**Background**

We inspect harbour walls, cables and turbine foundations, and we build our own field equipment. Today a crewed boat takes our small tethered submersible (ROV) and survey quadcopter to the site. We need an uncrewed catamaran of the 16 ft class that carries and serves both. Short steep waves shake instruments on our present rigid boats, and their propellers often suck air.

**Goals**

- Payload 136 kg, of which about 90 kg is mission equipment.
- The hulls may pitch 10° in opposite directions without twisting the payload platform.
- Top speed at least 7 knots; four hours at 4 knots.
- Launch and recover the ROV with nobody aboard: 15 kg, 650 x 345 x 465 mm, on 150 m of neutrally buoyant 8 mm tether. The full tether comes in within 10 minutes.
- A clear, flat landing area of at least 1.0 x 1.0 m for the quadcopter (3 kg, 680 mm across the motors).
- Anyone alongside can stop every drive.

**Constraints**

- 20 boats a year. Build cost at most €45,000 without ROV, quadcopter and mission electronics. Tooling at most €5,000 in all.
- On its road trailer: at most 5.8 m long and 2.55 m wide.
- At most 450 kg on the quay crane, fully loaded.
- Power comes from our fleet packs: 26 V, 2.7 kWh, 24.3 kg, 450 x 270 x 245 mm. Draw under way at most 4.4 kW.
- The propulsion mounts take 500 N of static thrust a side, ahead or astern.
- Salt water, and days afloat without care. Electrical enclosures to IP67.
- The maker is a small metalwork and boat-cover shop. It has no stamping presses or moulding machines, and its tube bender stops at 50 mm.

# The design

X runs aft, Y to starboard and Z up from the skegs, in mm.

**1. Loads to design for**

The mission equipment takes 90 of the 136 kg. With the other 46 kg right at the platform's nose, I estimate 620 N on each front foot at rest. For waves I take 2.5 times that, 1,550 N. Everything loaded comes to about 390 kg.

**2. Three supports, so that the platform cannot be twisted**

Rigid crossbeams would twist with the hulls. Four springs would still rack the platform. I stand it on two rear feet and one ball under its nose.

- The front arch rocks on that ball by ±20°. Hulls pitching 10° in opposition move the front feet 1,770 x sin 10° = 307 mm each way, which rolls the arch 17.7°.
- At full roll one foot moves 196 mm sideways, so its hull yaws 6.3°. The rear feet allow ±6.5° of yaw and ±15° of pitch.
- The hull axes lie 2,020 mm apart, which gives a beam of 2,452 mm over the skirts.

**3. Arches from the largest tube that the shop can bend**

- Front: 50 x 5 mm 6061-T6. 620 N x 1,010 mm / 7,245 mm³ = 86 MPa at rest and 216 MPa in waves, against 240. A 3 mm wall would reach 319 MPa.
- A weld at the crown would soften it. The crown lugs are therefore welded to two half shells, which are bolted round the tube through holes on its neutral plane.
- Rear: two 50 x 3 mm tubes, 72 mm apart at the feet and 190 mm at the top, so that they brace the platform fore and aft.

**4. Hulls cut flat from cloth**

Moulded hulls would break the tooling limit. Hulls of 3 mm aluminium would weigh about 78 kg a pair in skin alone, against about 17 kg for 1.5 mm polyurethane-coated nylon. So the pontoons are flat-cut panels, heat welded under 50 mm tapes. Their 426 mm straight tubes alone displace 2 x 0.1425 m² x 2.43 m = 0.69 m³, against 0.39 m³ needed. A baffle parts each into two chambers. A folded 3 mm aluminium ski on a foam bed spreads the feet's loads over the cloth.

**5. Sprung front feet on pins that run wet**

Front feet fixed to the skis would pass every slap to the platform. Each stands on a lattice rocker with about 160 mm of travel and an air shock. The shock acts 157 mm from the hinge and the foot 565 mm, so it carries 620 x 565 / 157 = 2.2 kN at rest.

The hinges run in acetal bushes, which swell little in water. Their 316 pins are 0.2 mm under size inside the bushes and 0.05 mm under in the metal eyes, where play would hammer.

**6. Propellers that follow the water**

On a rigid stern the propeller leaves the water when the hull pitches. Each outboard therefore hangs on a buoyant pod, hinged behind the pontoon and free to swing ±20°.

- Ahead, a foam cushion limits how far the pod dives.
- Astern, the raked thrust line passes 464 mm below the hinge: 500 N x 0.464 m = 232 N m. A 130 N/mm spring 120 mm behind the hinge resists it.
- Bought 2 kW outboards turn a propeller of 230 mm pitch at 1,300 rpm. That is 9.7 knots without slip.
- Steering by thrust alone would be lost with one motor. Each leg has its own actuator: 750 N x 0.072 m = 54 N m at worst, for an estimated need of 50, which has to be worked out before release.

**7. The ROV rides between the hulls**

A stern ramp would put the tether beside the propellers. Instead, a cradle on a boom swings down ahead of them. Its sill runs 11° uphill when stowed and 19° downhill at launch.

- The 4,000 N actuator has at least 265 mm of leverage over its stroke: 1,060 N m. The ROV takes 15 x 9.81 x 1.54 = 227 N m, and arm and cradle bring that to about 365. The reserve is 2.9 times.
- Boom and lever are 50 x 10 mm tube. Jammed at the greatest leverage, 287 mm, they reach 1,148 N m / 10,681 mm³ = 107 MPa, against about 110 beside a weld, so the actuator still needs a current limit. A 5 mm wall would reach 158.
- Screw and worm drives lock themselves, so they need no brake.

**8. Reel and landing deck**

The drum holds 13.2 litres between its barrel and a 205 mm coil radius. 150 m of tether in square layers needs 9.6. At 20 rpm it comes in in about 8 minutes. The landing deck stands on four posts above the batteries, which slide out to starboard.

**9. Power, cables and stopping**

Two packs give 5.4 kWh. Each side has a 125 A fuse, an isolator pole and a contactor. 25 mm² leads run down the rear arch and loop over the pod hinge to a plug, so that a pod comes off without cutting cable. A stop button on each side of the rear arch lies in series with the coils of both contactors and of the relay that feeds steering, reel and launch arm.

**Making, at 20 boats a year**

- Plates are laser cut, folded or rolled; frames are sawn tube, welded. Neither needs dedicated tools, which serves the cost aim.
- Bearing blocks are milled 6061; pins are turned 316.
- Crush tubes are welded in wherever a bolt crosses a hollow rail, and dressed flush.
- Bought: outboards, actuators, shocks, spherical bearings, bushes, reel gearmotor, slip ring, enclosures and valves.

**Assembly and service**

1. Weld pontoons, skis, pods, arches, tray and launch arm.
2. Pin rocker, rear foot and pod through their blocks on the bare ski, which lines the blocks up. Then screw the blocks down from below.
3. Slide the pontoon into its skirt, lower the ski and screw on the battens.
4. Hang launch arm and arches under the tray, bring the hulls under, then fit the outboards.
5. Fit enclosures, reel, case, mast, deck, cables and batteries.

Pins, shocks and buffers come off with the ski in place. Pontoon and skirt cover the block screws, so changing a block means lifting the ski.

**Check against the brief**

- Payload 136 kg: not shown. Statically, the front arch is at 216 of 240 MPa. The front rod end's M16 shank is close behind: about 180 MPa in bending at full roll, against roughly 205. Waves repeat these stresses, so the fatigue life of both has to be calculated, and the parts thickened if it falls short.
- Opposed pitch of 10°: met, 17.7° of 20° roll, with both rockers near their rest position.
- 7 knots: to be tested; it allows 28% slip.
- Four hours at 4 knots: to be tested; 1.35 kW is available, about 0.3 of it for electronics and steering. The hulls' drag at both speeds has to be estimated first.
- ROV launch: to be tested at sea. Stowed, the cradle's lower rails clear calm water by only about 70 mm, and by less at full payload. The load of wave slap on cradle and boom is still to be worked out.
- Tether: met, about 160 turns at 20 rpm take 8 of the 10 minutes.
- Landing area: met, 1.13 m wide and 1.09 m long between the front kerb and the cut corners, for 1.0 x 1.0 m.
- Stop within reach: met. The button on each side sits about 0.12 m inside the hull's edge and 0.96 m above the skegs, and cuts every drive.
- Cost: not costed. Cloth hulls, cut-and-weld frames and bought drives serve it. Quotes are needed to compare with €45,000, and for jigs and fixtures with the €5,000 for tooling.
- Trailer: met, 5.18 x 2.45 m of 5.8 x 2.55.
- Crane: met by weight only, 390 of 450 kg; the boat can't be lifted by its four eyes until the ski ends are reinforced, as under 500 N thrust. The budget was 290 kg; the pieces add up to about 324 kg, and to 390 kg loaded. Each of the four lifting eyes is rated 170 kg. A sling may hang on only two, with 195 kg each, so stronger eyes are needed.
- 4.4 kW: to be tested. The outboards' rated 2 kW each, with electronics and steering, come to about 4.3 kW, which leaves only 2%. Peak motor torque, or reel and launch arm at full thrust, would exceed it, so the drive board's software, which isn't in the model yet, has to hold each outboard to 2 kW, and to 1.8 kW while reel or launch arm runs. Then 3.6 kW for the outboards, 0.3 for electronics and steering and 0.2 for reel, level wind and arm make 4.1 kW.
- 500 N thrust: missed until the ski ends are reinforced. Astern, the pod rises about 6° by estimate, which brings the blade tips to the surface; the thrust that is left there is to be tested. At its upper stop, spots beside the welds at the ski's end may yield slightly. The fatigue life there is unknown, so these welds are inspected in service. The aft lifting eyes pull on the same ski ends, so a crack could drop the boat from the crane. Before release, the loads that stop, waves and crane put on these ends have to be worked out, and a reinforcement sized that keeps them below yield at the stop and safe in fatigue. The model doesn't have this reinforcement yet, and until it is fitted no boat is lifted by its aft eyes.
- IP67: to be tested. The control enclosure is bought to IP67 but drilled for glands, sockets and isolator, and the computer case is cut for glands, antenna studs and a heat exchanger. Both need an immersion test as fitted out.
- Days afloat in salt water: not shown. Corrosion where 316 meets aluminium, and the pontoons' loss of air, have to be tested.

design.py (build123d, millimetres) builds the pieces and their assembly, and ends with product, the parts list, where each made piece names the folder of its shop programs. Its other words: bodies: what moves as one, the first standing still; joins: how the copies of a body hold; joints: a tree, each at 0 in the pose drawn; stops: copies that meet at the end of a range; loops: pins that close a linkage; couples: gears, screws, belts and cables; cables: drawn only; order: each copy with the way it comes from, and how far; show: about six seconds of the product at work; bends: pressed aside as the other moves; carries: the load of its use; yearly: how many are made in a year; spec: the ratings, loads, sizes and flows of such a product; drives: what moves each axis; tools: tool points with their payload; balances: it walks, flies, swims or balances. Part 1 of 6:

FILE: design.py
"""Wave-adaptive uncrewed catamaran, 16 ft, with steered electric outboards, tether reel, ROV cradle and landing deck.

X runs aft, Y to starboard, Z up from the skegs.
"""

import functools
from math import acos, asin, atan2, cos, degrees, hypot, radians, sin, sqrt, tan

from build123d import *


# Pontoons
HULL_Y, HULL_Z = 1010, 500
TUBE_R, FABRIC = 213, 1.5
KNEE_X, TUBE_END_X = -1190, 1240
GORE_L, BOW_RISE, BOW_CONE, BOW_TIP_R, BOW_NOSE_R = 137, 17.5, 1075, 90, 65
CAP_L, CAP_LAP, CAP_T = 110, 40, 2
TAPE_W, TAPE_T, BAND_X = 50, 0.6, 360
BAFFLE_X = -300
VALVE_XS, VALVE_ANGLE, BOW_VALVES, BOW_VALVE_ANGLE, VALVE_HOLE = (205, 75), 24, (190, 290), 50, 24
FLAP_X, FLAP_TOP, FLAP_WRAP, FLAP_BEND = (-1185, 1065), 710, 9, 6
BATTEN_W, BATTEN_T, BATTEN_Z = 25, 3, 696
BATTEN_XS = [-1160 + 200 * k for k in range(12)]

# Skis
SKI_Z, SKI_W, SKI_DEPTH, SKI_T, SKI_BEND, SKI_CORNER = 730, 300, 70, 3, 4, (50, 28)
SKI_X = (-1200, 1480)
SKI_NECK, SKI_NOSE, SKI_NOSE_RISE, SKI_NOSE_W, SKI_NOSE_R = 70, 165, 22, 270, 100
TREAD_X, TREAD_W, TREAD_T, TREAD_YS = (10, 810), 30, 3, (-75, 0, 75)
HANDLE_XS, HANDLE_SPAN, HANDLE_H, HANDLE_D = (-1235, 1280), 160, 45, 12
DOUBLER_T, DOUBLER_W, HINGE_DOUBLER_T, HINGE_DOUBLER_W, NUT_BAR, SKI_EYE_X = 6, 240, 8, 280, (6, 15), 1365
BOLSTER_X, BOLSTER_Z = (KNEE_X, 1075), 716.5
FOOT_H, FOOT_FILLET = 16, 9  # the tapped feet of all milled blocks

# Skirts and pods
SHELL_T, SKIRT_R, SKIRT_X, SKIRT_END_X, POD_SLANT = 2, 215.8, 1080, 1444, 12
CHEEK_X, CHEEK_TOP = (1085, 1475), 722
CHEEK_XS = [1110 + 24 * k + 14 * ((k > 4) + (k > 8)) for k in range(14)]
POD_R, POD_X, TRANSOM_X, TRANSOM_RAKE, TRANSOM_T = 200, 1454, 2320, 5, 5
POD_FRAME_XS, BULKHEAD_T = (1700, 1514), 4
CUSHION_D, CUSHION_L, CUSHION_Z = 125, 211, 530  # keeps the pod from diving under thrust
DRAIN_W, DRAIN_BOSS = -175, 15
HINGE_X, HINGE_Z, HINGE_D, POD_SWING = 1495, 752, 20, 20
KNUCKLE_T, KNUCKLE_Y, KNUCKLE_BOLTS = 22, 51, (-190, -40)
LUG_T, POD_LUG_Y = 6, 66.8
POD_STOP_R, POD_STOP_ANGLE, POD_STOP_D = 45, 10, 28
POD_SPRING_X, POD_SPRING_D, POD_SPRING_H, SEAT_T, BRIDGE_T, BRIDGE_PITCH, HORN_H = 120, 70, 70, 10, 8, 36, 22
JUNCTION_AT, JUNCTION, JUNCTION_EARS = (151, -28), (66, 40, 66), 86
POST_Y, POST_W, POST_SPAN, PAD_T, PAD_H = 72.5, 25, (20, 310), 40, 100
CLAMP_BOLT_Y, CLAMP_BOLT_W = 40, 255
ANODE_T, ANODE_BOSS, POD_ANODE, SKEG_ANODE = 12, 20, (-110, -110), (205, -95)  # both under water

# Rockers, about their hinge
ROCKER_X, PIVOT_H, ROCKER_PIN_D, ROCKER_RANGE = -300, 32, 16, (-11.8, 4.5)
ROCKER_W, ROCKER_T, ROCKER_WEB = 210, 6, 9
ROCKER_OUTLINE = [(-662, 130), (-22, -24), (18, -24), (214, 8), (222, 40), (-66, 168), (-380, 186), (-662, 166)]
ROCKER_LATTICE = [(-505, 142), (-455, 93), (-410, 152), (-355, 69), (-305, 152), (-250, 44), (-200, 146), (-145, 19),
                  (-112, 116), (-48, 0), (-35, 112), (22, 22), (45, 104), (88, 4), (112, 74), (165, 16)]
ROCKER_TIP, ROCKER_TAIL, ROCKER_STAY, STOP_BAR_D, STAY_D = (-640, 148), (200, 30), (-12, 126), 32, 16
TRUSS_T, TRUSS_WEB, TRUSS_Y, TRUSS_INSET, TRUSS_NODES = 10, 10, 93, 8.5, (45, 130, 235, 345, 445, 535)
PEDESTAL_T, PEDESTAL_Y, PEDESTAL_BOLT = 20, ROCKER_W / 2 - 11.2, 38
BUFFER_D, BUFFER_H, BUFFER_STUD, BUFFER_XS = 40, 30, 10, (-657, 202)
FOOT_BAR_T, FOOT_BAR_GAP, FOOT_BAR_SCREWS = 12, 40, (-53, -33)
SHOCK_FOOT, SHOCK_ANGLE, SHOCK_LENGTH, SHOCK_TRAVEL, SHOCK_EYE_W = -280, 34, 200, (-36, 14), 22
CLEVIS_T, CLEVIS_EAR, CLEVIS_BOLT = 25, 8, 36
SHOCK_BAR, SHOCK_BAR_SCREW = (35, 20), 10

# Rear feet
FOOT_X, FOOT_Z, SHAFT_D, SHAFT_L, FOOT_PITCH, FOOT_YAW = 905, 768, 25, 250, 15, 6.5
BALL_OD, BALL_SPHERE, BALL_W, BALL_RING_W = 42, 35.5, 20, 16  # ISO 12240-1 GE25
CLIP_GROOVE, CLIP_GROOVE_W = 44.5, 1.85  # DIN 472, 42 x 1.75
HOUSING_T, HOUSING_BOLT = 24, 48
LEG_LUG_T, LEG_LUG_Y, LEG_LUG_H, LEG_LUG_BOLT = 16, 60, 35, 42
RAIL_T, RAIL_Y, RAIL_BOLT, STOP_PIN_D, STOP_PIN_X = 16, 111, 66, 6, 29
LEG_PLATE, LEG_PLATE_T, SOCKET_D, SOCKET_WALL, SOCKET_L = (160, 150), 6, 60, 4.5, 40
PIN_PLAY = 0.05
BUSH_PLAY, JOURNAL_RAMP, FOOT_JOURNAL_L = 0.2, 0.4, 24  # the pins' journals in their wet acetal bushes

# Arches
ARCH_D = 50
REAR_WALL, FRONT_WALL, ARM_WALL = 3, 5, 10
REAR_TOP_Z, REAR_BEND_R, REAR_FOOT_DX, REAR_TOP_DX = 1412, 400, 36, 95
ARCH_X, FRONT_TOP_Z, FRONT_BEND_R, FRONT_ANGLE, FRONT_FOOT_Z = -865, 1280, 500, 48, 950
ROD_END_REACH, ROD_END_W, PLUG_HEAD, PLUG_SPIGOT = 40, 21, 20, 20
CROWN_Z, CROWN_ROLL, CROWN_NOD, CROWN_WING_Z, CROWN_BUFFER_Y, CROWN_BOLT_Y = 1345, 20, 5, 1383, 110, 42  # bearing and buffers
YOKE_L, YOKE_T, YOKE_ARC, YOKE_BOLTS = 300, 3, 176, (52, 130)
SADDLE_L, SADDLE_BOLT, SADDLE_GAP = 96, 36, 1

# Tray
TRAY_Z, TRAY_H, TRAY_RAIL, TRAY_WALL, FLOOR_T = 1480, 70, 30, 3, 2
TRAY_Y, TRAY_AFT_X, TRAY_SHOULDER_X = 475, 1065, -450
TRAY_NOSE_X = ARCH_X + HOUSING_T / 2 + TRAY_RAIL / 2
TRAY_NOSE_Y = TRAY_Y - (TRAY_SHOULDER_X - TRAY_NOSE_X)
TRAY_UNDER, TRAY_TOP = TRAY_Z - TRAY_H / 2, TRAY_Z + TRAY_H / 2 + FLOOR_T
CROSS_XS, CROSS_WALL = (-225, 40, 370, 790), 2
RAIL_BOLT_DZ = 18
FLOOR_XS, FLOOR_AFT_YS, FLOOR_TAPER = (-390, -250, -110, 30, 170, 350, 490, 680, 880), (-330, -200, 0, 200, 330), (-200, 0, 200)
GUSSET, GUSSET_PITCH, GUSSET_XS, GUSSET_Y = (52, 66), (26, 15), (-40, 420, 1000), 458
EYE_X, EYE_THREAD, HOOK_X = -180, 10, 550  # the rings of all four lifting eyes point at a hook over the centre of mass
GRID_XS, GRID_YS = range(-150, 551, 50), (-400, -350, 350, 400)  # payload holes for M6
TETHER_D, TETHER_Y, FLOOR_GLAND = 8, -110, (260, 265)
FAIRLEAD_D, FAIRLEAD_PITCH_R, FAIRLEAD_W, FAIRLEAD_DROP, FAIRLEAD_T, FAIRLEAD_BOLT = 160, 72, 18, 27, 4, (60, 25)
SLEEVE_D, SLEEVE_HOLE, SLEEVE_WALL = {6: 12, 8: 14, 10: 16}, {6: 12.2, 8: 14, 10: 16}, 2.5
BLOCK_AT, BLOCK_TWIST, BLOCK_DROP, SHEAVE_D = (FOOT_X + REAR_TOP_DX, 0, 810), 10, 135, 190

# Landing deck
BOX, BOX_WALL, DECK_POST_WALL = 30, 2, 4
DECK_Z, DECK_T, DECK_X, DECK_Y, DECK_CUT = 1808, 1.5, (540, 1955), 550, 320
DECK_POSTS = [(600, TRAY_Y + BOX), (TRAY_AFT_X + BOX, 410)]
DECK_UNDER = DECK_Z - DECK_T - BOX
KERB, KERB_WALL, KERB_Y = 12, 1.5, (-560, 495)
POLE_D, POLE_BOLT_X, POLE_RISE, POLE_NOSE = 25, -415, 12, 100
DRONE_AT, DRONE_ARM, DRONE_LEG = (1315, -130), 342, 185

# Launch arm, about its pivot and along its boom
ARM_X, ARM_Z, ARM_SLOPE, ARM_STOWED, ARM_SWING = 260, 1335, 17, -3, 27
LEVER_Y, LEVER_L, LEVER_BEND_R, ARM_END_Y = -605, 675, 100, 505
LINER_D, LINER_FLANGE = 55, 2
CRADLE_BACK, CRADLE_L, CRADLE_Y, CRADLE_TOP, CRADLE_LOW = -1230, 720, 215, 28, -470
CRADLE_FLOOR, CRADLE_RISE = -300, 10  # the underside rises to the mouth and so rides clear of the sea
CRADLE_RAIL_D, CRADLE_RAIL_X, MESH_T, MESH_PITCH, MESH_HOLE, BACK_T, CRADLE_FLOOR_T = 40, (-2010, -1180), 2, (52, 36), (42, 28), 6, 2
MESH_COUNTS = ((13, 12), (12, 11))
SILL_L, SILL_ANGLE, SILL_BEND, LIP_R, LIP_ARC, SKID_R = 50, 25, 3, 30, 115, 4
GUARD_L, GUARD_AT, GUARD_LEAN = 260, (96, -126), 5
FLARE_R, FLARE_ARC, FLARE_H = 60, 70, 300
ANGLE, ANGLE_T, ANGLE_GAUGE, ANGLE_HOLES, ANGLE_ZS = 25, 3, 14, (-170, -90, 90, 170), (-461, -187)
CRADLE_HALF = CRADLE_Y - CRADLE_RAIL_D / 2 - MESH_T
BRACE_D, BRACE_ANGLE, BRACE_START, BRACE_FLANGE = 25, 19, 45, 70
ARM_DRAIN = 7
RAM_X, RAM_Y, RAM_ZS, RAM_STROKE, RAM_EYE_W, RAM_PIN_D, RAM_COLLAR, RAM_LUG_T = 545, -550, (1300, 1750), 150, 20, 20, 7.8, 12

# Tether reel
REEL_Z, REEL_X, REEL_CHEEK, REEL_CHEEK_DROP, REEL_CHEEK_T = 2005, (-504, -294), (490, 545), 32, 4
REEL_MID = sum(REEL_X) / 2
REEL_TIES = [(y, z) for y in (-205, 205) for z in (185, -160)]
DRUM_R, DRUM_W, DRUM_T, BARREL_R, COIL_R = 225, 140, 3, 110, 205
HUB_D, HUB_L, REEL_SHAFT_D = 45, 24, 25
HAND_HOLE, DRUM_HAND_R, CHEEK_HAND_R, ENTRY_X, ENTRY_D, ANCHOR_R, ANCHOR_PITCH = 76, 66, 84, -50, 26, 62, 36
REEL_BEARING, JOURNAL_D, END_FLOAT = (20, 42, 12), 20.01, 0.3  # 6004 on a ground k6 journal
CARRIER_D, CARRIER_L, CARRIER_PCD, DRIVE_D, DRIVE_L = 80, 16, 62, 14, 45
STAND_Y, STAND_TOP, STAND_FOOT_T, STAND_BOLT_Y = 200, 2150, 5, 240
SPACER_W, SPACER_L, SPACER_DROP, SPACER_BOLT = 50, 250, 15, 95
WIND_AT, WIND_TRAVEL, WIND_SCREW, WIND_MOTOR_X = (-165, -255), 66, 14, -88  # screw and carriage

# Case, batteries and control box
CASE_X, CASE, CASE_R, CASE_LID, CASE_WALL, CASE_FEET = sum(CROSS_XS[1:3]) / 2, (260, 420, 650), 38, 60, 5, (40, 150)
CASE_GLAND_X, CASE_GLAND_ZS = 10, range(224, 393, 28)  # one for each cable
BATTERY_X, BATTERY, BATTERY_Y, STRAP_W, STRAP_T, STRAP_DY, STRAP_FOOT = CROSS_XS[3], (270, 450, 245), 232, 30, 2, 140, 30
STRAP_R, STRAP_GROOVE, BATTERY_SOCKET, CHARGE_PORT, VOLTS = 7, 8, (30, 180), (20, 60), 26
STRAP_PAD_T, SQUEEZE = 4, 0.2  # rubber pads and seals lose a fifth of their thickness
CONTROL_X, CONTROL, CONTROL_LID, CONTROL_WALL, CONTROL_BOLT = 1250, (320, 380, 175), 25, 4, (135, 160)
CONTROL_Z = TRAY_UNDER + BOX
GASKET, GASKET_GROOVE, PANEL_SEAL_T = (1.4, 2), (2.2, 1.6), 1
GEAR_Z, GEAR_T, GEAR_BOLT, INSERT_L = 16, 5, (135, 130), 13
BOARD, BOARD_T, BOARD_HOLES, BOARD_X, STANDOFF = (180, 120), 1.6, [(x, y) for x in (-85, 0, 85) for y in (-55, 55)], 70, 12
CONTACTOR_AT, CONTACTOR_EARS, FUSE_AT, FUSE_EARS = (-45, 65), 68, (-108, 65), 96
POWER_GLAND_YS, SIGNAL_GLAND_YS, GLAND_Z, LOW_GLAND_Z = (-130, -90, 90, 130), (-54, -18, 18, 54), 105, 65
CHARGE_GLAND_Y, STOP_GLAND_Y = 118, 148
CHARGE_SOCKET_YS, PAYLOAD_SOCKET_Y, SOCKET_Z, VENT_AT = (-100, 80), -10, 75, (110, 122)
STOP_H, STOP_BOX, STOP_FACE, STOP_EAR, STOP_BAND, STOP_THREAD = 155, 50, 66, (30, 16), 36, 22  # a stop station on each forward leg of the rear arch
ISOLATOR_AT, ISOLATOR, ISOLATOR_HOLE, ISOLATOR_PITCH, ISOLATOR_STUDS = (75, 108), (72, 50), 59, 55, (36, 18)
MODULES = {"Mission computer": (470, (200, 240, 70)), "Network switch": (270, (100, 240, 40)), "Radio and navigator": (130, (100, 240, 50))}
DOME_AT = (TRAY_AFT_X, 280)

# Mast
MAST_D, MAST_WALL, MAST_ALONG, MAST_HEADING, MAST_RUNS = 40, 3, 110, 125, [325, (400, 70), 120]
AERIAL_POST, AERIAL_Z, WHIP_PITCH, WHIP_LS = 25, (1870, 2240), 56, (190, 260)
MAST_COLLAR_D, MAST_COLLAR_WALL, MAST_COLLAR_L = 48.3, 4, 90  # 1 1/2 inch pipe
AERIAL_PLATE_T, CAMERA, CAMERA_REACH, CAMERA_PITCH = 4, (56, 44, 40), 45, 24

# Outboards, from the middle of the transom
STEER_U, STEER_RANGE, STEER_STROKE, TILT_U, TILT_W, TILT_THREAD = 105, 45, 170, -10, 338, 22.2  # 7/8-14 tilt tube
TILT_RANGE, TILT_NOSE, TILT_STOP_W, CLAMP_HALF, SWIVEL_HALF, TRIM_PIN, TRIM_PIN_D = 60, 27, 318, 56, 22, (66, 212), 14
HEAD_W, TILLER_T, TILLER_SCREWS, LINK_L, LINK_T, LINK_BUSH = 374, 8, (26, 50), 300, 5, (10.04, 12)
HEAD_LUG_T, FITTED_D, ROD_D, ROD_POST_D, ROD_POST_FOOT = 10, 8, 16, 28, 16
STEER_SCREW_D, STEER_SCREW_L = 10, 202
PROP_W, PROP_U, PROP_D, PROP_PITCH, PYLON_D, PYLON_RATIO, LEAD_R, SKEG_T = -285, 325, 300, 230, 110, 5, 40, 10
STATOR_SLOT_R, STATOR_SLOT, STATOR_FLAT, TAIL_T = 33, (8, 6), 43.5, 3  # the controller's flat 16 mm2 tails lie on the stator's back
HEAD_POWER, HEAD_SIGNAL, STEER_MOTOR = (6, 462), (-22, 432), (130, 46)

# Cable runs
POWER_D, TIE, ARCH_TIES, MAST_TIES, BUNDLE_ANGLE = 10, (4.8, 1.2), (60, 30, 0), (290, 220), 40  # 25 mm2
SKI_RUN, SKI_MOUNTS, CASE_RUN, REEL_RUN, FLOOR_MOUNTS, DECK_MOUNTS = 104, (1200, 1330), 290, 375, (-200, 100), (900, 690)
BOOM_TIES, SONAR_LEAD_D = (-1100, -700, -300), 6

# Metric threads: pitch, clearance hole; heads and nuts of ISO 7380, ISO 4762 and ISO 7040
PITCH = {3: 0.5, 4: 0.7, 5: 0.8, 6: 1, 8: 1.25, 10: 1.5, 12: 1.75, 16: 2}
TAP_DRILL = {3: 2.5, 4: 3.3, 5: 4.2, 6: 5, 8: 6.8, 10: 8.5, 12: 10.2, 16: 14}
CLEAR = {3: 3.4, 4: 4.5, 5: 5.5, 6: 6.6, 8: 9, 10: 11}
BUTTON_HEAD = {3: (5.7, 1.65, 2), 4: (7.6, 2.2, 2.5), 5: (9.5, 2.75, 3), 6: (10.5, 3.3, 4), 8: (14, 4.4, 5), 10: (17.5, 5.5, 6)}
CAP_HEAD = {4: (7, 4, 3), 5: (8.5, 5, 4), 6: (10, 6, 5), 8: (13, 8, 6), 10: (16, 10, 8), 16: (24, 16, 14)}
LOCK_NUT = {6: (10, 5.2, 7), 8: (13, 6.8, 9.2), 10: (16, 8.4, 11.4), 16: (24, 14.8, 19.6)}
PILOT = 3.9  # for 4.8 tapping screws
CLINCH_HOLE = 8.7  # for M6 self-clinching nuts

AFT, FORE, STBD, PORT, UP, DOWN = (1, 0, 0), (-1, 0, 0), (0, 1, 0), (0, -1, 0), (0, 0, 1), (0, 0, -1)
BOTH = (-1, 1)
ON_BASE = (Align.CENTER, Align.CENTER, Align.MIN)


# ---------------------------------------------------------------- sketches and features that many pieces share

def at(point, z=UP, x=None):
    """A place with its z axis along z."""
    return Plane(origin=point, z_dir=z, x_dir=x).location


def polar(r, angle):
    return r * cos(radians(angle)), r * sin(radians(angle))


def outline(points, r=0, plane=Plane.XY):
    """A polygon with its corners rounded by r; a third number gives one corner a radius of its own."""
    corners = [p[:2] for p in points]
    if sum(a[0] * b[1] - a[1] * b[0] for a, b in zip(corners, corners[1:] + corners[:1])) < 0:
        corners.reverse()
    with BuildSketch(plane) as sketch:
        Polygon(*corners, align=None)
        for p in points:
            if radius := p[2] if len(p) > 2 else r:
                fillet(sketch.vertices().sort_by_distance((p[0], p[1], 0))[0], radius)
    return sketch.sketch


def mirrored(half):
    """The corners of an outline that is symmetric about its upright axis."""
    return half + [(-p[0], *p[1:]) for p in reversed(half)]


def turn(half_section, axis=Axis.Z, mode=Mode.ADD):
    """Revolves corners (radius, height) about Z, or (length, radius) about X."""
    revolve(outline(half_section, plane=Plane.XZ), axis, mode=mode)


def course(runs, start=(0, 0), heading=0, side=0):
    """Straights (a length) and bends (radius, degrees to the left) of a centre line, shifted to its left by side."""
    here, edges = Vector(*start) + Vector(*polar(side, heading + 90)), []
    for run in runs:
        if isinstance(run, tuple):
            r = run[0] * (1 if run[1] > 0 else -1) - side
            centre = here + Vector(*polar(r, heading + 90))
            edges.append(Edge.make_three_point_arc(here, *(centre + Vector(*polar(r, heading - 90 + run[1] * f)) for f in (0.5, 1))))
            heading += run[1]
        else:
            edges.append(Edge.make_line(here, here + Vector(*polar(run, heading))))
        here = edges[-1] @ 1
    return edges


def strip(runs, t, start=(0, 0), heading=0, plane=Plane.XY):
    """The section of a sheet of thickness t that is bent along a course."""
    left, right = (course(runs, start, heading, s * t / 2) for s in BOTH)
    ends = [Edge.make_line(left[0] @ 0, right[0] @ 0), Edge.make_line(left[-1] @ 1, right[-1] @ 1)]
    return plane * Face(Wire(left + right + ends))


def bent_tube(runs, d, wall, start=(0, 0), heading=0):
    """Sweeps a tube along a course in the XY plane."""
    with BuildSketch(Plane(origin=(*start, 0), x_dir=UP, z_dir=(*polar(1, heading), 0))) as section:
        Circle(d / 2)
        if wall:
            Circle(d / 2 - wall, mode=Mode.SUBTRACT)
    sweep(section.sketch, Wire(course(runs, start, heading)))


def sawn(length, w, h=None, wall=0, mitres=(0, 0)):
    """A length of round (no h) or rectangular stock along X about the origin; a mitre lengthens its +Y side."""
    with BuildSketch(Plane.YZ) as section:
        for less, mode in [(0, Mode.ADD)] + [(2 * wall, Mode.SUBTRACT)] * bool(wall):
            Rectangle(w - less, h - less, mode=mode) if h else Circle((w - less) / 2, mode=mode)
    extrude(section.sketch, length / 2 + w, both=True)
    for s, mitre in zip(BOTH, mitres):
        split(bisect_by=Plane((s * length / 2, 0, 0), z_dir=(-s * cos(radians(mitre)), sin(radians(mitre)), 0)))


def rods(points, way, d, length, mode=Mode.ADD):
    """Cylinders that start at the points and run along way."""
    with Locations(*[at(p, way) for p in points]):
        Cylinder(d / 2, length, align=ON_BASE, mode=mode)


def holes(points, way, d, depth):
    rods(points, way, d, depth, Mode.SUBTRACT)


def tapped(points, way, d, depth):
    """Blind threads, drilled three pitches deeper."""
    holes(points, way, d, depth)
    holes(points, way, TAP_DRILL[d], depth + 3 * PITCH[d])


def block(xs, ys, zs, r=0, along=Axis.Z, mode=Mode.ADD):
    """A box between limits, its edges along one axis (or all of them) rounded."""
    box = Solid.make_box(*(max(v) - min(v) for v in (xs, ys, zs)), Plane((min(xs), min(ys), min(zs))))
    add(box.fillet(r, box.edges().filter_by(along) if along else box.edges()) if r else box, mode=mode)


def about(size):
    return -size / 2, size / 2


def pillow(bolt, boss_r):
    """The side of a bearing block that stands on two tapped feet, about its bore."""
    top = FOOT_H - PIVOT_H
    half = [(bolt + 12, -PIVOT_H), (bolt + 12, top, 3), (boss_r, top, FOOT_FILLET), (boss_r, boss_r, boss_r - 2)]
    return outline(mirrored(half), plane=Plane.XZ)


def ball_seat():
    """The H7 seat of a GE25 spherical bearing along Y, with shoulder and circlip groove, open to port."""
    holes([(0, -HOUSING_T / 2, 0)], STBD, BALL_OD - 4, HOUSING_T)
    holes([(0, BALL_RING_W / 2, 0)], PORT, BALL_OD, HOUSING_T)
    holes([(0, -BALL_RING_W / 2, 0)], PORT, CLIP_GROOVE, CLIP_GROOVE_W)
    lead_in((0, -HOUSING_T / 2, 0), STBD, BALL_OD)


def lead_in(point, way, d, size=0.5):
    with Locations(at(point, way)):
        Cone(d / 2 + size, d / 2, size, align=ON_BASE, mode=Mode.SUBTRACT)


def round_bar(d, length, thread=0):
    """A chamfered bar along Z about the origin, tapped at both ends."""
    with BuildPart() as bar:
        Cylinder(d / 2, length)
        chamfer(bar.edges().filter_by(GeomType.CIRCLE), 0.8)
        for s in BOTH if thread else ():
            tapped([(0, 0, s * length / 2)], (0, 0, -s), thread, 2.25 * thread)
    return bar.part


def pivot_pin(d, length, inner, outer):
    """A close fit in its metal eyes. On each half, from inner to outer, a smaller journal leaves the wet bush room to swell."""
    land, journal = (d - PIN_PLAY) / 2, (d - BUSH_PLAY) / 2
    relief = [(land, inner - JOURNAL_RAMP), (journal, inner), (journal, outer), (land, outer + JOURNAL_RAMP)]
    with BuildPart() as pin:
        add(round_bar(2 * land, length, 8))
        for s in BOTH:
            turn([(r, s * z) for r, z in relief], mode=Mode.SUBTRACT)
    return pin.part


def ring(bore, d, length):
    with BuildPart() as part:
        Cylinder(d / 2, length, align=ON_BASE)
        if bore:
            Hole(bore / 2)
    return part.part


def arc_shell(r, t, xs, arc, facing=0):
    """A sheet rolled about X to the inside radius r, its middle turned from +Y by facing."""
    section = outline([(xs[0], r), (xs[1], r), (xs[1], r + t), (xs[0], r + t)])
    revolve(Rot(facing - arc / 2, 0, 0) * section, Axis.X, arc)


def window(bay, web):
    """The opening that webs leave between the nodes of a lattice."""
    inside = outline(bay).wire().offset_2d(-web / 2)
    centre = Face(inside).center()
    return outline(sorted(((v.X, v.Y) for v in inside.vertices()), key=lambda p: atan2(p[1] - centre.Y, p[0] - centre.X)), 3)


def on_circle(r, y):
    """The height of a hull's skin of radius r at y from its middle."""
    return HULL_Z + sqrt(r * r - y * y)


def slanted(x, angle):
    """A plane across a hull, its top leaning aft."""
    return Plane((x, 0, 0), x_dir=STBD, z_dir=(cos(radians(angle)), 0, -sin(radians(angle))))


# ---------------------------------------------------------------- pontoons and skis

MITRE, BOW_TAPER, CONE_L = BOW_RISE / 4, (TUBE_R - BOW_TIP_R) / BOW_CONE, BOW_CONE - CAP_L + CAP_LAP
GORE_STEP = Rot(0, MITRE, 0) * Pos(-GORE_L, 0, 0) * Rot(0, MITRE, 0)
KNEE_SEAMS = [Location(), GORE_STEP, GORE_STEP * GORE_STEP]
GORES = [seam * Rot(0, MITRE, 0) * at((-GORE_L / 2, 0, 0), PORT, FORE) for seam in KNEE_SEAMS[:2]]
BOW_AXIS = KNEE_SEAMS[2] * at((0, 0, 0), FORE, UP)
PEDESTAL_SPOTS = [(ROCKER_X + a * PEDESTAL_BOLT, b * PEDESTAL_Y) for a in BOTH for b in BOTH]
FRONT_SPOTS = PEDESTAL_SPOTS + [(ROCKER_X + SHOCK_FOOT, s * CLEVIS_BOLT) for s in BOTH]
FOOT_SPOTS = [(FOOT_X + s * x, y) for s in BOTH for x, y in ((HOUSING_BOLT, 0), (RAIL_BOLT, -RAIL_Y), (RAIL_BOLT, RAIL_Y))]
KNUCKLE_SPOTS = [(HINGE_X + x, s * KNUCKLE_Y) for x in KNUCKLE_BOLTS for s in BOTH]
BUFFER_SPOTS, EYE_SPOTS = [(ROCKER_X + x, 0) for x in BUFFER_XS], [(SKI_EYE_X, 0)]
NUT_BAR_X = (FLAP_X[0] + CHEEK_X[1]) / 2
HANDLE_SPOTS = [(x, s * HANDLE_SPAN / 2) for x in HANDLE_XS for s in BOTH]


def cone_r(along):
    return TUBE_R - BOW_TAPER * along


def cone_skin(start, end, t):
    """The section of a layer on the bow's cone, or under it if t is negative."""
    return [(cone_r(start), start), (cone_r(end), end), (cone_r(end) + t, end), (cone_r(start) + t, start)]


CONE_VALVES = [at((cone_r(along), 0, along), (1, 0, BOW_TAPER)) for along in BOW_VALVES]


def make_pontoon_tube():
    """Polyurethane-coated nylon, closed along a seam opposite the valves."""
    with BuildPart() as tube:
        turn([(KNEE_X, TUBE_R - FABRIC), (TUBE_END_X, TUBE_R - FABRIC), (TUBE_END_X, TUBE_R), (KNEE_X, TUBE_R)], Axis.X)
        holes([(x, 0, 0) for x in VALVE_XS], STBD, VALVE_HOLE, TUBE_R + 1)
    return tube.part


def make_knee_gore():
    """Cut flat and closed on top; two of them turn the bow up."""
    with BuildPart() as gore:
        sawn(GORE_L, 2 * TUBE_R, wall=FABRIC, mitres=(MITRE, MITRE))
    return gore.part


def make_bow_cone():
    """Cut flat and closed along a seam opposite the valves."""
    with BuildPart() as cone:
        turn(cone_skin(0, CONE_L, -FABRIC))
        with Locations(*CONE_VALVES):
            Cylinder(VALVE_HOLE / 2, 10, mode=Mode.SUBTRACT)
    return cone.part


def make_bow_cap():
    """Laps the end of the cone."""
    start, inside = BOW_CONE - CAP_L, BOW_CONE - CAP_T
    with BuildPart() as cap:
        turn([(cone_r(start), start), (cone_r(start) + CAP_T, start), (BOW_TIP_R + CAP_T, BOW_CONE, BOW_NOSE_R), (0, BOW_CONE),
              (0, inside), (cone_r(inside), inside, BOW_NOSE_R - CAP_T)])
    return cap.part


def make_tube_tape():
    """A length over the tube's seam and a band round it, aft of its middle. Drawn as one"""
    with BuildPart() as tape:
        arc_shell(TUBE_R, TAPE_T, (KNEE_X + TAPE_W / 2, TUBE_END_X), degrees(TAPE_W / TUBE_R), 180)
        arc_shell(TUBE_R, TAPE_T, [BAND_X + x for x in about(TAPE_W)], 360, 180)
    return tape.part


def make_knee_tape():
    """A turn round each of the knee's three seams, and a length along the top of the gores. Drawn as one"""
    def sections(t):
        seams = [seam * at((0, 0, 0), FORE, UP) * Ellipse((TUBE_R + t) / cos(radians(MITRE)), TUBE_R + t) for seam in KNEE_SEAMS]
        return [at((TAPE_W / 2, 0, 0), FORE, UP) * Circle(TUBE_R + t), *seams, BOW_AXIS * Pos(0, 0, TAPE_W / 2) * Circle(cone_r(TAPE_W / 2) + t)]

    outer, inner = sections(TAPE_T), sections(0)
    bare = [(GORE_L / 2 - TAPE_W / 2 + y * tan(radians(MITRE)), y) for y in (-TUBE_R * cos(TAPE_W / 2 / TUBE_R), TUBE_R + 1)]
    with BuildPart() as tape:
        loft(outer, ruled=True)
        loft(inner, ruled=True, mode=Mode.SUBTRACT)
        for place in GORES:
            extrude(place * outline(mirrored(bare)), TUBE_R + 1, both=True, mode=Mode.SUBTRACT)
    return tape.part


def make_cone_tape():
    with BuildPart() as tape:
        turn(cone_skin(TAPE_W / 2, BOW_CONE - CAP_L, TAPE_T))
        block((-TUBE_R - 1, 0), about(TAPE_W), (0, BOW_CONE), mode=Mode.INTERSECT)
    return tape.part


def make_baffle_tape():
    """Folded to an angle: half of it lies on the baffle, half on the tube."""
    r, leg = TUBE_R - FABRIC, TAPE_W / 2
    with BuildPart() as tape:
        turn([(r - leg, 0), (r, 0), (r, leg), (r - TAPE_T, leg), (r - TAPE_T, TAPE_T), (r - leg, TAPE_T)])
    return tape.part


def make_baffle():
    """Parts the two air chambers, and closes the stern"""
    return ring(0, 2 * (TUBE_R - FABRIC), FABRIC)


def make_flap():
    """Lies on the pontoon and rises along the ski's side."""
    reach, flat = TUBE_R + FABRIC + FLAP_BEND, 2 * FABRIC
    leave = degrees(asin((SKI_W / 2 + FABRIC + FLAP_BEND) / hypot(reach, flat)) + atan2(flat, reach))
    rise = FLAP_TOP - HULL_Z - reach * cos(radians(leave)) - flat * sin(radians(leave))
    runs = [(TUBE_R + FABRIC / 2, FLAP_WRAP), flat, (FLAP_BEND + FABRIC / 2, leave - 90), rise]
    start = 90 - leave - FLAP_WRAP
    with BuildPart() as flap:
        extrude(strip(runs, FABRIC, polar(TUBE_R + FABRIC / 2, start), start + 90, Plane.YZ), (FLAP_X[1] - FLAP_X[0]) / 2, both=True)
        holes([(x - sum(FLAP_X) / 2, SKI_W / 2 - 1, BATTEN_Z - HULL_Z) for x in BATTEN_XS], STBD, CLEAR[5], 5)
    return flap.part


def make_batten():
    with BuildPart() as batten:
        sawn(FLAP_X[1] - FLAP_X[0], BATTEN_T, BATTEN_W)
        holes([(x - sum(FLAP_X) / 2, -BATTEN_T / 2, 0) for x in BATTEN_XS], STBD, CLEAR[5], BATTEN_T)
    return batten.part


def make_ski():
    """A channel that straddles the pontoon, its top at z = 0, with an upturned nose."""
    mid_r = SKI_BEND + SKI_T / 2
    leg, top = SKI_DEPTH - SKI_BEND - SKI_T, SKI_W - 2 * (SKI_BEND + SKI_T)
    with BuildPart() as ski:
        extrude(strip([SKI_NECK, (mid_r, -SKI_NOSE_RISE), SKI_NOSE], SKI_T, (SKI_X[0], -SKI_T / 2), 180, Plane.XZ), SKI_NOSE_W / 2, both=True)
        fillet(ski.edges().filter_by(lambda e: abs(e.length - SKI_T) < 0.01).sort_by(Axis.X)[:2], SKI_NOSE_R)
        channel = strip([leg, (mid_r, 90), top, (mid_r, 90), leg], SKI_T, ((SKI_W - SKI_T) / 2, -SKI_DEPTH), 90, Plane.YZ.offset(SKI_X[0]))
        extrude(channel, SKI_X[1] - SKI_X[0], dir=AFT)
        corner = [(SKI_X[0] + x, z - SKI_DEPTH) for x, z in ((0, 0), (SKI_CORNER[0], 0), (0, SKI_CORNER[1]))]
        extrude(outline(corner, plane=Plane.XZ), SKI_W / 2, both=True, mode=Mode.SUBTRACT)
        holes([(x, y, 0) for x, y in FRONT_SPOTS + FOOT_SPOTS + KNUCKLE_SPOTS + BUFFER_SPOTS], DOWN, CLEAR[8], SKI_T)
        holes([(x, y, 0) for x, y in EYE_SPOTS], DOWN, CLEAR[EYE_THREAD], SKI_T)
        holes([(x, y, 0) for x, y in HANDLE_SPOTS], DOWN, CLEAR[6], SKI_T)
        holes([(x, -SKI_W / 2, BATTEN_Z - SKI_Z) for x in BATTEN_XS + CHEEK_XS], STBD, CLEAR[5], SKI_W)
    return ski.part


def make_ski_bolster():
    """Closed-cell foam that beds the ski on the pontoon, and keeps its edges and screw heads off the fabric"""
    leg, ledge, web, hem = SKI_W / 2 - SKI_T, BATTEN_Z - NUT_BAR[1] / 2, SKI_Z - SKI_T, SKI_Z - SKI_DEPTH
    inner, outer = DOUBLER_W / 2 + 1, leg - NUT_BAR[0] - 3
    half = [(inner, BOLSTER_Z), (inner, web), (outer, web), (outer, ledge), (leg, ledge), (leg, hem), (SKI_W / 2, hem), (SKI_W / 2, HULL_Z)]
    with BuildPart() as bolster:
        with BuildSketch(Plane.YZ):
            add(outline(mirrored([(y, z - HULL_Z) for y, z in half])))
            Circle(TUBE_R, mode=Mode.SUBTRACT)
        extrude(amount=(BOLSTER_X[1] - BOLSTER_X[0]) / 2, both=True)
    return bolster.part


def make_nut_bar():
    """Welded inside each leg of the ski for the screws of batten and skirt"""
    with BuildPart() as bar:
        sawn(CHEEK_X[1] - FLAP_X[0], *NUT_BAR)
        holes([(x - NUT_BAR_X, -NUT_BAR[0] / 2, 0) for x in BATTEN_XS + CHEEK_XS], STBD, 5, NUT_BAR[0])
    return bar.part


def doubler(spots, width, margin, hole=CLEAR[8], t=DOUBLER_T):
    """A plate that spreads the load of a group of screws, about the middle of their length."""
    xs = [x for x, _ in spots]
    with BuildPart() as plate:
        with BuildSketch():
            RectangleRounded(max(xs) - min(xs) + 2 * margin, width, 10)
            with Locations(*[(x - middle(spots), y) for x, y in spots]):
                Circle(hole / 2, mode=Mode.SUBTRACT)
        extrude(amount=t)
    return plate.part


def middle(spots):
    return (min(spots)[0] + max(spots)[0]) / 2


def make_rocker_doubler():
    """Welded all round under the ski, so that it carries the shock's push out to the ski's legs."""
    return doubler(FRONT_SPOTS, DOUBLER_W, 75)


def make_hinge_doubler():
    """Welded all round under the ski, so that it carries the pod spring's moment out to the ski's legs."""
    blank = doubler(KNUCKLE_SPOTS, HINGE_DOUBLER_W, 15, t=HINGE_DOUBLER_T)
    with BuildPart() as plate:
        add(blank)
        holes([(x - middle(KNUCKLE_SPOTS), y, 0) for x, y in EYE_SPOTS], UP, CLEAR[EYE_THREAD], HINGE_DOUBLER_T)
    return plate.part


def make_buffer_doubler():
    """Tapped, so that a buffer is changed from above."""
    return doubler(BUFFER_SPOTS[:1], DOUBLER_W, 40, 8)


def make_foot_base():
    return doubler(FOOT_SPOTS, 270, 18)


def make_tread():
    with BuildPart() as tread:
        block(about(TREAD_X[1] - TREAD_X[0]), about(TREAD_W), (0, TREAD_T), 5)
    return tread.part


# ---------------------------------------------------------------- skirts and pods

def make_skirt():
    """The stern cap: the pontoon ends in its front, and the pod's nose swings inside its back."""
    with BuildPart() as skirt:
        end = SKIRT_END_X - SKIRT_X
        turn([(0, SKIRT_R - SHELL_T), (end + 60, SKIRT_R - SHELL_T), (end + 60, SKIRT_R), (0, SKIRT_R)], Axis.X)
        split(bisect_by=slanted(end, POD_SLANT), keep=Keep.BOTTOM)
        holes([(SKI_EYE_X - SKIRT_X, 0, 0)], UP, 2 * EYE_THREAD, SKIRT_R + 1)  # clears the screw of the lifting eye
    return skirt.part


def make_skirt_bulkhead():
    """Takes the push of the pontoon's end and of the pod's cushion, and drains at the bottom"""
    with BuildPart() as bulkhead:
        Cylinder(SKIRT_R - SHELL_T, BULKHEAD_T, align=ON_BASE)
        holes([(0, 25 - SKIRT_R, 0)], UP, 20, BULKHEAD_T)
    return bulkhead.part


def make_skirt_cheek():
    with BuildPart() as cheek:
        block((0, CHEEK_X[1] - CHEEK_X[0]), about(SKI_T), (on_circle(SKIRT_R, SKI_W / 2) - BATTEN_Z, CHEEK_TOP - BATTEN_Z), 3, Axis.Y)
        holes([(x - CHEEK_X[0], -SKI_T / 2, 0) for x in CHEEK_XS], STBD, CLEAR[5], SKI_T)
    return cheek.part


def make_pod_shell():
    with BuildPart() as shell:
        end = TRANSOM_X - POD_X
        turn([(-60, POD_R - SHELL_T), (end + 60, POD_R - SHELL_T), (end + 60, POD_R), (-60, POD_R)], Axis.X)
        split(bisect_by=slanted(0, POD_SLANT))
        split(bisect_by=slanted(end, TRANSOM_RAKE).offset(-TRANSOM_T), keep=Keep.BOTTOM)
    return shell.part


def make_pod_nose():
    with BuildPart() as nose:
        with BuildSketch():
            Ellipse(POD_R, POD_R / cos(radians(POD_SLANT)))
        extrude(amount=-BULKHEAD_T)
    return nose.part


def make_pod_frame():
    """A ring under each end of the hinge lugs"""
    return ring(2 * POD_R - 110, 2 * (POD_R - SHELL_T), SHELL_T)


def make_transom():
    with BuildPart() as transom:
        with BuildSketch():
            Ellipse(POD_R, POD_R / cos(radians(TRANSOM_RAKE)))
        extrude(amount=-TRANSOM_T)
        holes([(0, DRAIN_W, 0)], DOWN, CLEAR[10], TRANSOM_T)
    return transom.part


def make_drain_boss():
    return ring(10, 25, DRAIN_BOSS)


def make_anode_boss():
    return ring(6, 25, ANODE_BOSS)


def make_transom_post():
    with BuildPart() as post:
        sawn(POST_SPAN[1] - POST_SPAN[0], POST_W, PAD_T, 3)
    return post.part


def make_transom_pad():
    with BuildPart() as pad:
        sawn(2 * POST_Y - POST_W, PAD_T, PAD_H, 4)
        holes([(s * CLAMP_BOLT_Y, -PAD_T / 2, CLAMP_BOLT_W - POST_SPAN[1] + PAD_H / 2) for s in BOTH], STBD, SLEEVE_HOLE[8], PAD_T)
    return pad.part


POD_STOP = polar(POD_STOP_R, POD_STOP_ANGLE)
SEAT_Z = HULL_Z + POD_R - HINGE_Z
BRIDGE_Z = SEAT_Z + SEAT_T + POD_SPRING_H
BRIDGE_SPOTS = [(x, y) for x in about(BRIDGE_PITCH) for y in about(2 * KNUCKLE_Y)]


def make_pod_lug():
    sole = on_circle(POD_R, POD_LUG_Y - LUG_T / 2) - HINGE_Z
    with BuildPart() as lug:
        corners = [(16, sole, 0), (230, sole, 0), (230, sole + 14), (170, 16, 30), (46, 32, 40), (-20, 18, 14), (-20, -17, 16), (5, -20)]
        extrude(outline(corners, 6, Plane.XZ), LUG_T / 2, both=True)
        holes([(x, -LUG_T / 2, z) for x, z in ((0, 0), POD_STOP)], STBD, HINGE_D, LUG_T)
        holes([(JUNCTION_AT[0], -LUG_T / 2, -12)], STBD, 30, LUG_T)
        holes([(JUNCTION_AT[0] + x, -LUG_T / 2, JUNCTION_AT[1]) for x in about(JUNCTION_EARS)], STBD, CLEAR[6], LUG_T)
    return lug.part


def make_knuckle():
    """Carries the pod's pin; a second pin in a rubber sleeve meets the ends of its curved slot. Its horn reaches aft over the pod spring."""
    sole, heel, horn, tip = SKI_Z - HINGE_Z, KNUCKLE_BOLTS[0] - 12, BRIDGE_Z + BRIDGE_T, POD_SPRING_X + POD_SPRING_D / 2
    corners = [(heel, sole), (14, sole, 20), (30, -34, 20), (72, -34, 26), (72, horn, 12), (tip, horn, 2), (tip, horn + HORN_H, 12),
               (24, horn + HORN_H, 30), (-30, 24, 60), (heel, sole + 28, 4)]
    with BuildPart() as knuckle:
        with BuildSketch(Plane.XZ):
            add(outline(corners))
            slot = Edge.make_circle(POD_STOP_R, start_angle=POD_STOP_ANGLE - POD_SWING, end_angle=POD_STOP_ANGLE + POD_SWING)
            SlotArc(slot, POD_STOP_D + 0.4, mode=Mode.SUBTRACT)
        extrude(amount=KNUCKLE_T / 2, both=True)
        holes([(0, -KNUCKLE_T / 2, 0)], STBD, HINGE_D + 3, KNUCKLE_T)
        for s in BOTH:
            lead_in((0, s * KNUCKLE_T / 2, 0), (0, -s, 0), HINGE_D + 3)
        tapped([(x, 0, sole) for x in KNUCKLE_BOLTS], UP, 8, 18)
        tapped([(POD_SPRING_X + x, 0, horn) for x in about(BRIDGE_PITCH)], UP, 6, 14)
    return knuckle.part


def make_spring_bridge():
    """Lies under the horns of both knuckles; the pod spring hangs from it."""
    with BuildPart() as bridge:
        block(about(POD_SPRING_D), about(2 * KNUCKLE_Y + KNUCKLE_T), (0, BRIDGE_T), 4)
        holes([(x, y, 0) for x, y in BRIDGE_SPOTS], UP, CLEAR[6], BRIDGE_T)
        holes([(0, 0, 0)], UP, CLEAR[10], BRIDGE_T)
    return bridge.part


def make_spring_seat():
    """Spans the pod's lugs. Thrust astern lifts it against the pod spring, which keeps the propeller immersed."""
    with BuildPart() as seat:
        block(about(POD_SPRING_D + 20), about(2 * POD_LUG_Y - LUG_T), (0, SEAT_T), 3)
    return seat.part


def make_pod_cushion():
    """Its end is cut to the rake of the pod's nose."""
    with BuildPart() as cushion:
        rods([(0, 0, 0)], AFT, CUSHION_D, CUSHION_L + 20)
        split(bisect_by=slanted(CUSHION_L, POD_SLANT), keep=Keep.BOTTOM)
    return cushion.part


def make_pod_pin():
    return pivot_pin(HINGE_D, 2 * POD_LUG_Y + LUG_T, KNUCKLE_Y - KNUCKLE_T / 2, POD_LUG_Y - LUG_T / 2)


# ---------------------------------------------------------------- rockers

ROCKER_Z = SKI_Z + PIVOT_H
FOOT_ON_ROCKER = (ARCH_X - ROCKER_X, FRONT_FOOT_Z - ROCKER_Z)
FOOT_BAR_XS = [FOOT_ON_ROCKER[0] + s * (FOOT_BAR_GAP + FOOT_BAR_T) / 2 for s in BOTH]
SHOCK = Pos(SHOCK_FOOT, 0, 0) * Rot(0, 90 - SHOCK_ANGLE, 0)  # z runs up the shock from its lower eye
SHOCK_BAR_AT = SHOCK * Pos(0, 0, SHOCK_LENGTH + PIVOT_H + SHOCK_BAR[1] / 2)
ROCKER_M6 = [(x, FOOT_ON_ROCKER[1] + z) for x in FOOT_BAR_XS for z in FOOT_BAR_SCREWS]
ROCKER_M6 += [tuple((SHOCK_BAR_AT * Pos(s * SHOCK_BAR_SCREW, 0, 0)).position)[::2] for s in BOTH]
ROCKER_M8 = [ROCKER_TIP, ROCKER_TAIL, ROCKER_STAY]
CHORD_END, CHORD_START = (Vector(x, 0, z) for x, z in ROCKER_OUTLINE[:2])
TRUSS = at(CHORD_START, (CHORD_END - CHORD_START).cross(Vector(PORT)), CHORD_END - CHORD_START) * Pos(0, 0, TRUSS_INSET)  # x runs up the lower chord
ROCKER_M5 = [tuple((TRUSS * Pos(x, 0, 0)).position)[::2] for x in TRUSS_NODES]


def make_rocker_side():
    with BuildPart() as side:
        with BuildSketch(Plane.XZ):
            add(outline(ROCKER_OUTLINE, 12))
            for bay in zip(ROCKER_LATTICE, ROCKER_LATTICE[1:], ROCKER_LATTICE[2:]):
                add(window(bay, ROCKER_WEB), mode=Mode.SUBTRACT)
            for spots, d in (([(0, 0)], ROCKER_PIN_D), (ROCKER_M8, CLEAR[8]), (ROCKER_M6, CLEAR[6]), (ROCKER_M5, CLEAR[5])):
                with Locations(*spots):
                    Circle(d / 2, mode=Mode.SUBTRACT)
        extrude(amount=ROCKER_T / 2, both=True)
    return side.part

def make_rocker_truss():
    """Cross-braces the lower chords of the two sides against side loads; the shock passes through its middle diamond."""
    a, b, c, d, e, f = TRUSS_NODES
    y = TRUSS_Y
    bays = [[(a, y), (b, 0), (a, -y)], [(b, 0), (c, y), (d, 0), (c, -y)], [(d, 0), (e, y), (f, 0), (e, -y)]]
    bays += [[(start, s * y), (apex, 0), (end, s * y)] for start, apex, end in ((a, b, c), (c, d, e), (e, f, f)) for s in BOTH]
    with BuildPart() as truss:
        with BuildSketch():
            with Locations(((a + f) / 2, 0)):
                RectangleRounded(f - a + 14, ROCKER_W, 1)
            for bay in bays:
                add(window(bay, TRUSS_WEB), mode=Mode.SUBTRACT)
        extrude(amount=TRUSS_T / 2, both=True)
        for s in BOTH:
            tapped([(x, s * ROCKER_W / 2, 0) for x in TRUSS_NODES], (0, -s, 0), 5, 11.5)
    return truss.part


def make_stop_bar():
    return round_bar(STOP_BAR_D, ROCKER_W, 8)


def make_stay():
    """Spaces the rocker's sides, and the reel's cheeks."""
    return round_bar(STAY_D, ROCKER_W, 8)


def make_rocker_pin():
    return pivot_pin(ROCKER_PIN_D, ROCKER_W + 2 * ROCKER_T, PEDESTAL_Y - PEDESTAL_T / 2, ROCKER_W / 2)


def make_foot_bar():
    """Crosses the rocker's tip; two of them carry the bolt of the front foot."""
    low, high = FOOT_BAR_SCREWS[0] - 9, FOOT_BAR_SCREWS[1] + 9
    with BuildPart() as bar:
        extrude(outline(mirrored([(ROCKER_W / 2, low), (ROCKER_W / 2, high), (36, high, 12), (14, 18, 16)]), plane=Plane.YZ), FOOT_BAR_T / 2, both=True)
        holes([(-FOOT_BAR_T / 2, 0, 0)], AFT, 16.5, FOOT_BAR_T)
        for s in BOTH:
            tapped([(0, s * ROCKER_W / 2, z) for z in FOOT_BAR_SCREWS], (0, -s, 0), 6, 16)
    return bar.part


def make_foot_spacer():
    return ring(16.2, 20, (FOOT_BAR_GAP - ROD_END_W) / 2)


def make_shock_bar():
    with BuildPart() as bar:
        sawn(ROCKER_W, *SHOCK_BAR)
        holes([(s * CLEVIS_BOLT, 0, SHOCK_BAR[1] / 2) for s in BOTH], DOWN, CLEAR[8], SHOCK_BAR[1])
        for s in BOTH:
            tapped([(s * ROCKER_W / 2, k * SHOCK_BAR_SCREW, 0) for k in BOTH], (-s, 0, 0), 6, 16)
    return bar.part


CLEVIS_HALF = SHOCK_EYE_W / 2 + 0.2 + CLEVIS_EAR


def make_shock_clevis():
    top, gap = FOOT_H - PIVOT_H, CLEVIS_HALF - CLEVIS_EAR
    half = [(CLEVIS_BOLT + 12, -PIVOT_H), (CLEVIS_BOLT + 12, top, 3), (CLEVIS_HALF, top, 6.5), (CLEVIS_HALF, 12, 2), (gap, 12, 2), (gap, top - 4, 6.5)]
    with BuildPart() as clevis:
        extrude(outline(mirrored(half), plane=Plane.YZ), CLEVIS_T / 2, both=True)
        holes([(0, -CLEVIS_HALF, 0)], STBD, 8.2, 2 * CLEVIS_HALF)
        holes([(0, s * CLEVIS_BOLT, -PIVOT_H) for s in BOTH], UP, 8, FOOT_H)
    return clevis.part


def make_pedestal():
    with BuildPart() as pedestal:
        extrude(pillow(PEDESTAL_BOLT, 20), PEDESTAL_T / 2, both=True)
        holes([(0, -PEDESTAL_T / 2, 0)], STBD, ROCKER_PIN_D + 2, PEDESTAL_T)
        for s in BOTH:
            lead_in((0, s * PEDESTAL_T / 2, 0), (0, -s, 0), ROCKER_PIN_D + 2)
        holes([(s * PEDESTAL_BOLT, 0, -PIVOT_H) for s in BOTH], UP, 8, FOOT_H)
    return pedestal.part


# ---------------------------------------------------------------- rear feet and arches

def make_ball_housing():
    with BuildPart() as housing:
        extrude(pillow(HOUSING_BOLT, 30), HOUSING_T / 2, both=True)
        ball_seat()
        holes([(s * HOUSING_BOLT, 0, -PIVOT_H) for s in BOTH], UP, 8, FOOT_H)
    return housing.part


def make_guide_rail():
    """Its slot lets the cross shaft yaw, and takes the hull's roll."""
    top = FOOT_H - PIVOT_H
    with BuildPart() as rail:
        with BuildSketch(Plane.XZ):
            add(outline(mirrored([(RAIL_BOLT + 12, -PIVOT_H), (RAIL_BOLT + 12, top, 3), (48, top, FOOT_FILLET), (48, 24, 8)])))
            SlotOverall(78, SHAFT_D + 0.2, mode=Mode.SUBTRACT)
        extrude(amount=RAIL_T / 2, both=True)
        holes([(s * RAIL_BOLT, 0, -PIVOT_H) for s in BOTH], UP, 8, FOOT_H)
        holes([(s * STOP_PIN_X, 0, -PIVOT_H) for s in BOTH], UP, STOP_PIN_D, PIVOT_H + 24)
    return rail.part


def make_leg_lug():
    """Hangs under the leg plate; its heels meet the foot base at the ends of the hull's pitch."""
    heel_x, heel_r = 55, 6
    sole = -heel_r - (PIVOT_H - heel_r - heel_x * sin(radians(FOOT_PITCH))) / cos(radians(FOOT_PITCH))
    with BuildPart() as lug:
        half = [(12, -24, 12), (30, sole, 12), (heel_x + heel_r, sole, heel_r), (heel_x + heel_r, LEG_LUG_H)]
        extrude(outline(mirrored(half), plane=Plane.XZ), LEG_LUG_T / 2, both=True)
        holes([(0, -LEG_LUG_T / 2, 0)], STBD, SHAFT_D + 3, LEG_LUG_T)
        for s in BOTH:
            lead_in((0, s * LEG_LUG_T / 2, 0), (0, -s, 0), SHAFT_D + 3)
        tapped([(s * LEG_LUG_BOLT, 0, LEG_LUG_H) for s in BOTH], DOWN, 8, 22)
    return lug.part


def make_cross_shaft():
    return pivot_pin(SHAFT_D, SHAFT_L, LEG_LUG_Y - FOOT_JOURNAL_L / 2, LEG_LUG_Y + FOOT_JOURNAL_L / 2)


COLLAR_L, COLLAR_D, COLLAR_SCREW = LEG_LUG_Y - LEG_LUG_T / 2 - 1.7 - BALL_W / 2, 40, 26


def make_shaft_collar():
    with BuildPart() as collar:
        bore = SHAFT_D / 2 + 0.05
        turn([(bore, 0), (14.5, 0), (14.5, 8), (COLLAR_D / 2 - 0.5, 13), (COLLAR_D / 2 - 0.5, COLLAR_L), (bore, COLLAR_L)])
        holes([(0, 0, COLLAR_SCREW)], AFT, 6, COLLAR_D)
    return collar.part


LEG_SPOTS = [(a * LEG_LUG_BOLT, b * LEG_LUG_Y) for a in BOTH for b in BOTH]
LEG_Z = FOOT_Z + LEG_LUG_H + LEG_PLATE_T
REAR_LEAN = degrees(atan2(REAR_TOP_DX - REAR_FOOT_DX, REAR_TOP_Z - LEG_Z))
REAR_SEAT = 5
REAR_LEG = hypot(REAR_TOP_DX - REAR_FOOT_DX, REAR_TOP_Z - LEG_Z) - REAR_BEND_R - REAR_SEAT
REAR_RUNS = [REAR_LEG, (REAR_BEND_R, 90), 2 * (HULL_Y - REAR_BEND_R), (REAR_BEND_R, 90), REAR_LEG]
FRONT_LEG = (FRONT_TOP_Z - FRONT_FOOT_Z - FRONT_BEND_R * (1 - cos(radians(FRONT_ANGLE)))) / sin(radians(FRONT_ANGLE))
FRONT_CROWN = 2 * (HULL_Y - FRONT_LEG * cos(radians(FRONT_ANGLE)) - FRONT_BEND_R * sin(radians(FRONT_ANGLE)))
FRONT_SHORT = ROD_END_REACH + PLUG_HEAD
FRONT_RUNS = [FRONT_LEG - FRONT_SHORT, (FRONT_BEND_R, FRONT_ANGLE), FRONT_CROWN, (FRONT_BEND_R, FRONT_ANGLE), FRONT_LEG - FRONT_SHORT]
FRONT_START = (HULL_Y - polar(FRONT_SHORT, FRONT_ANGLE)[0], polar(FRONT_SHORT, FRONT_ANGLE)[1])
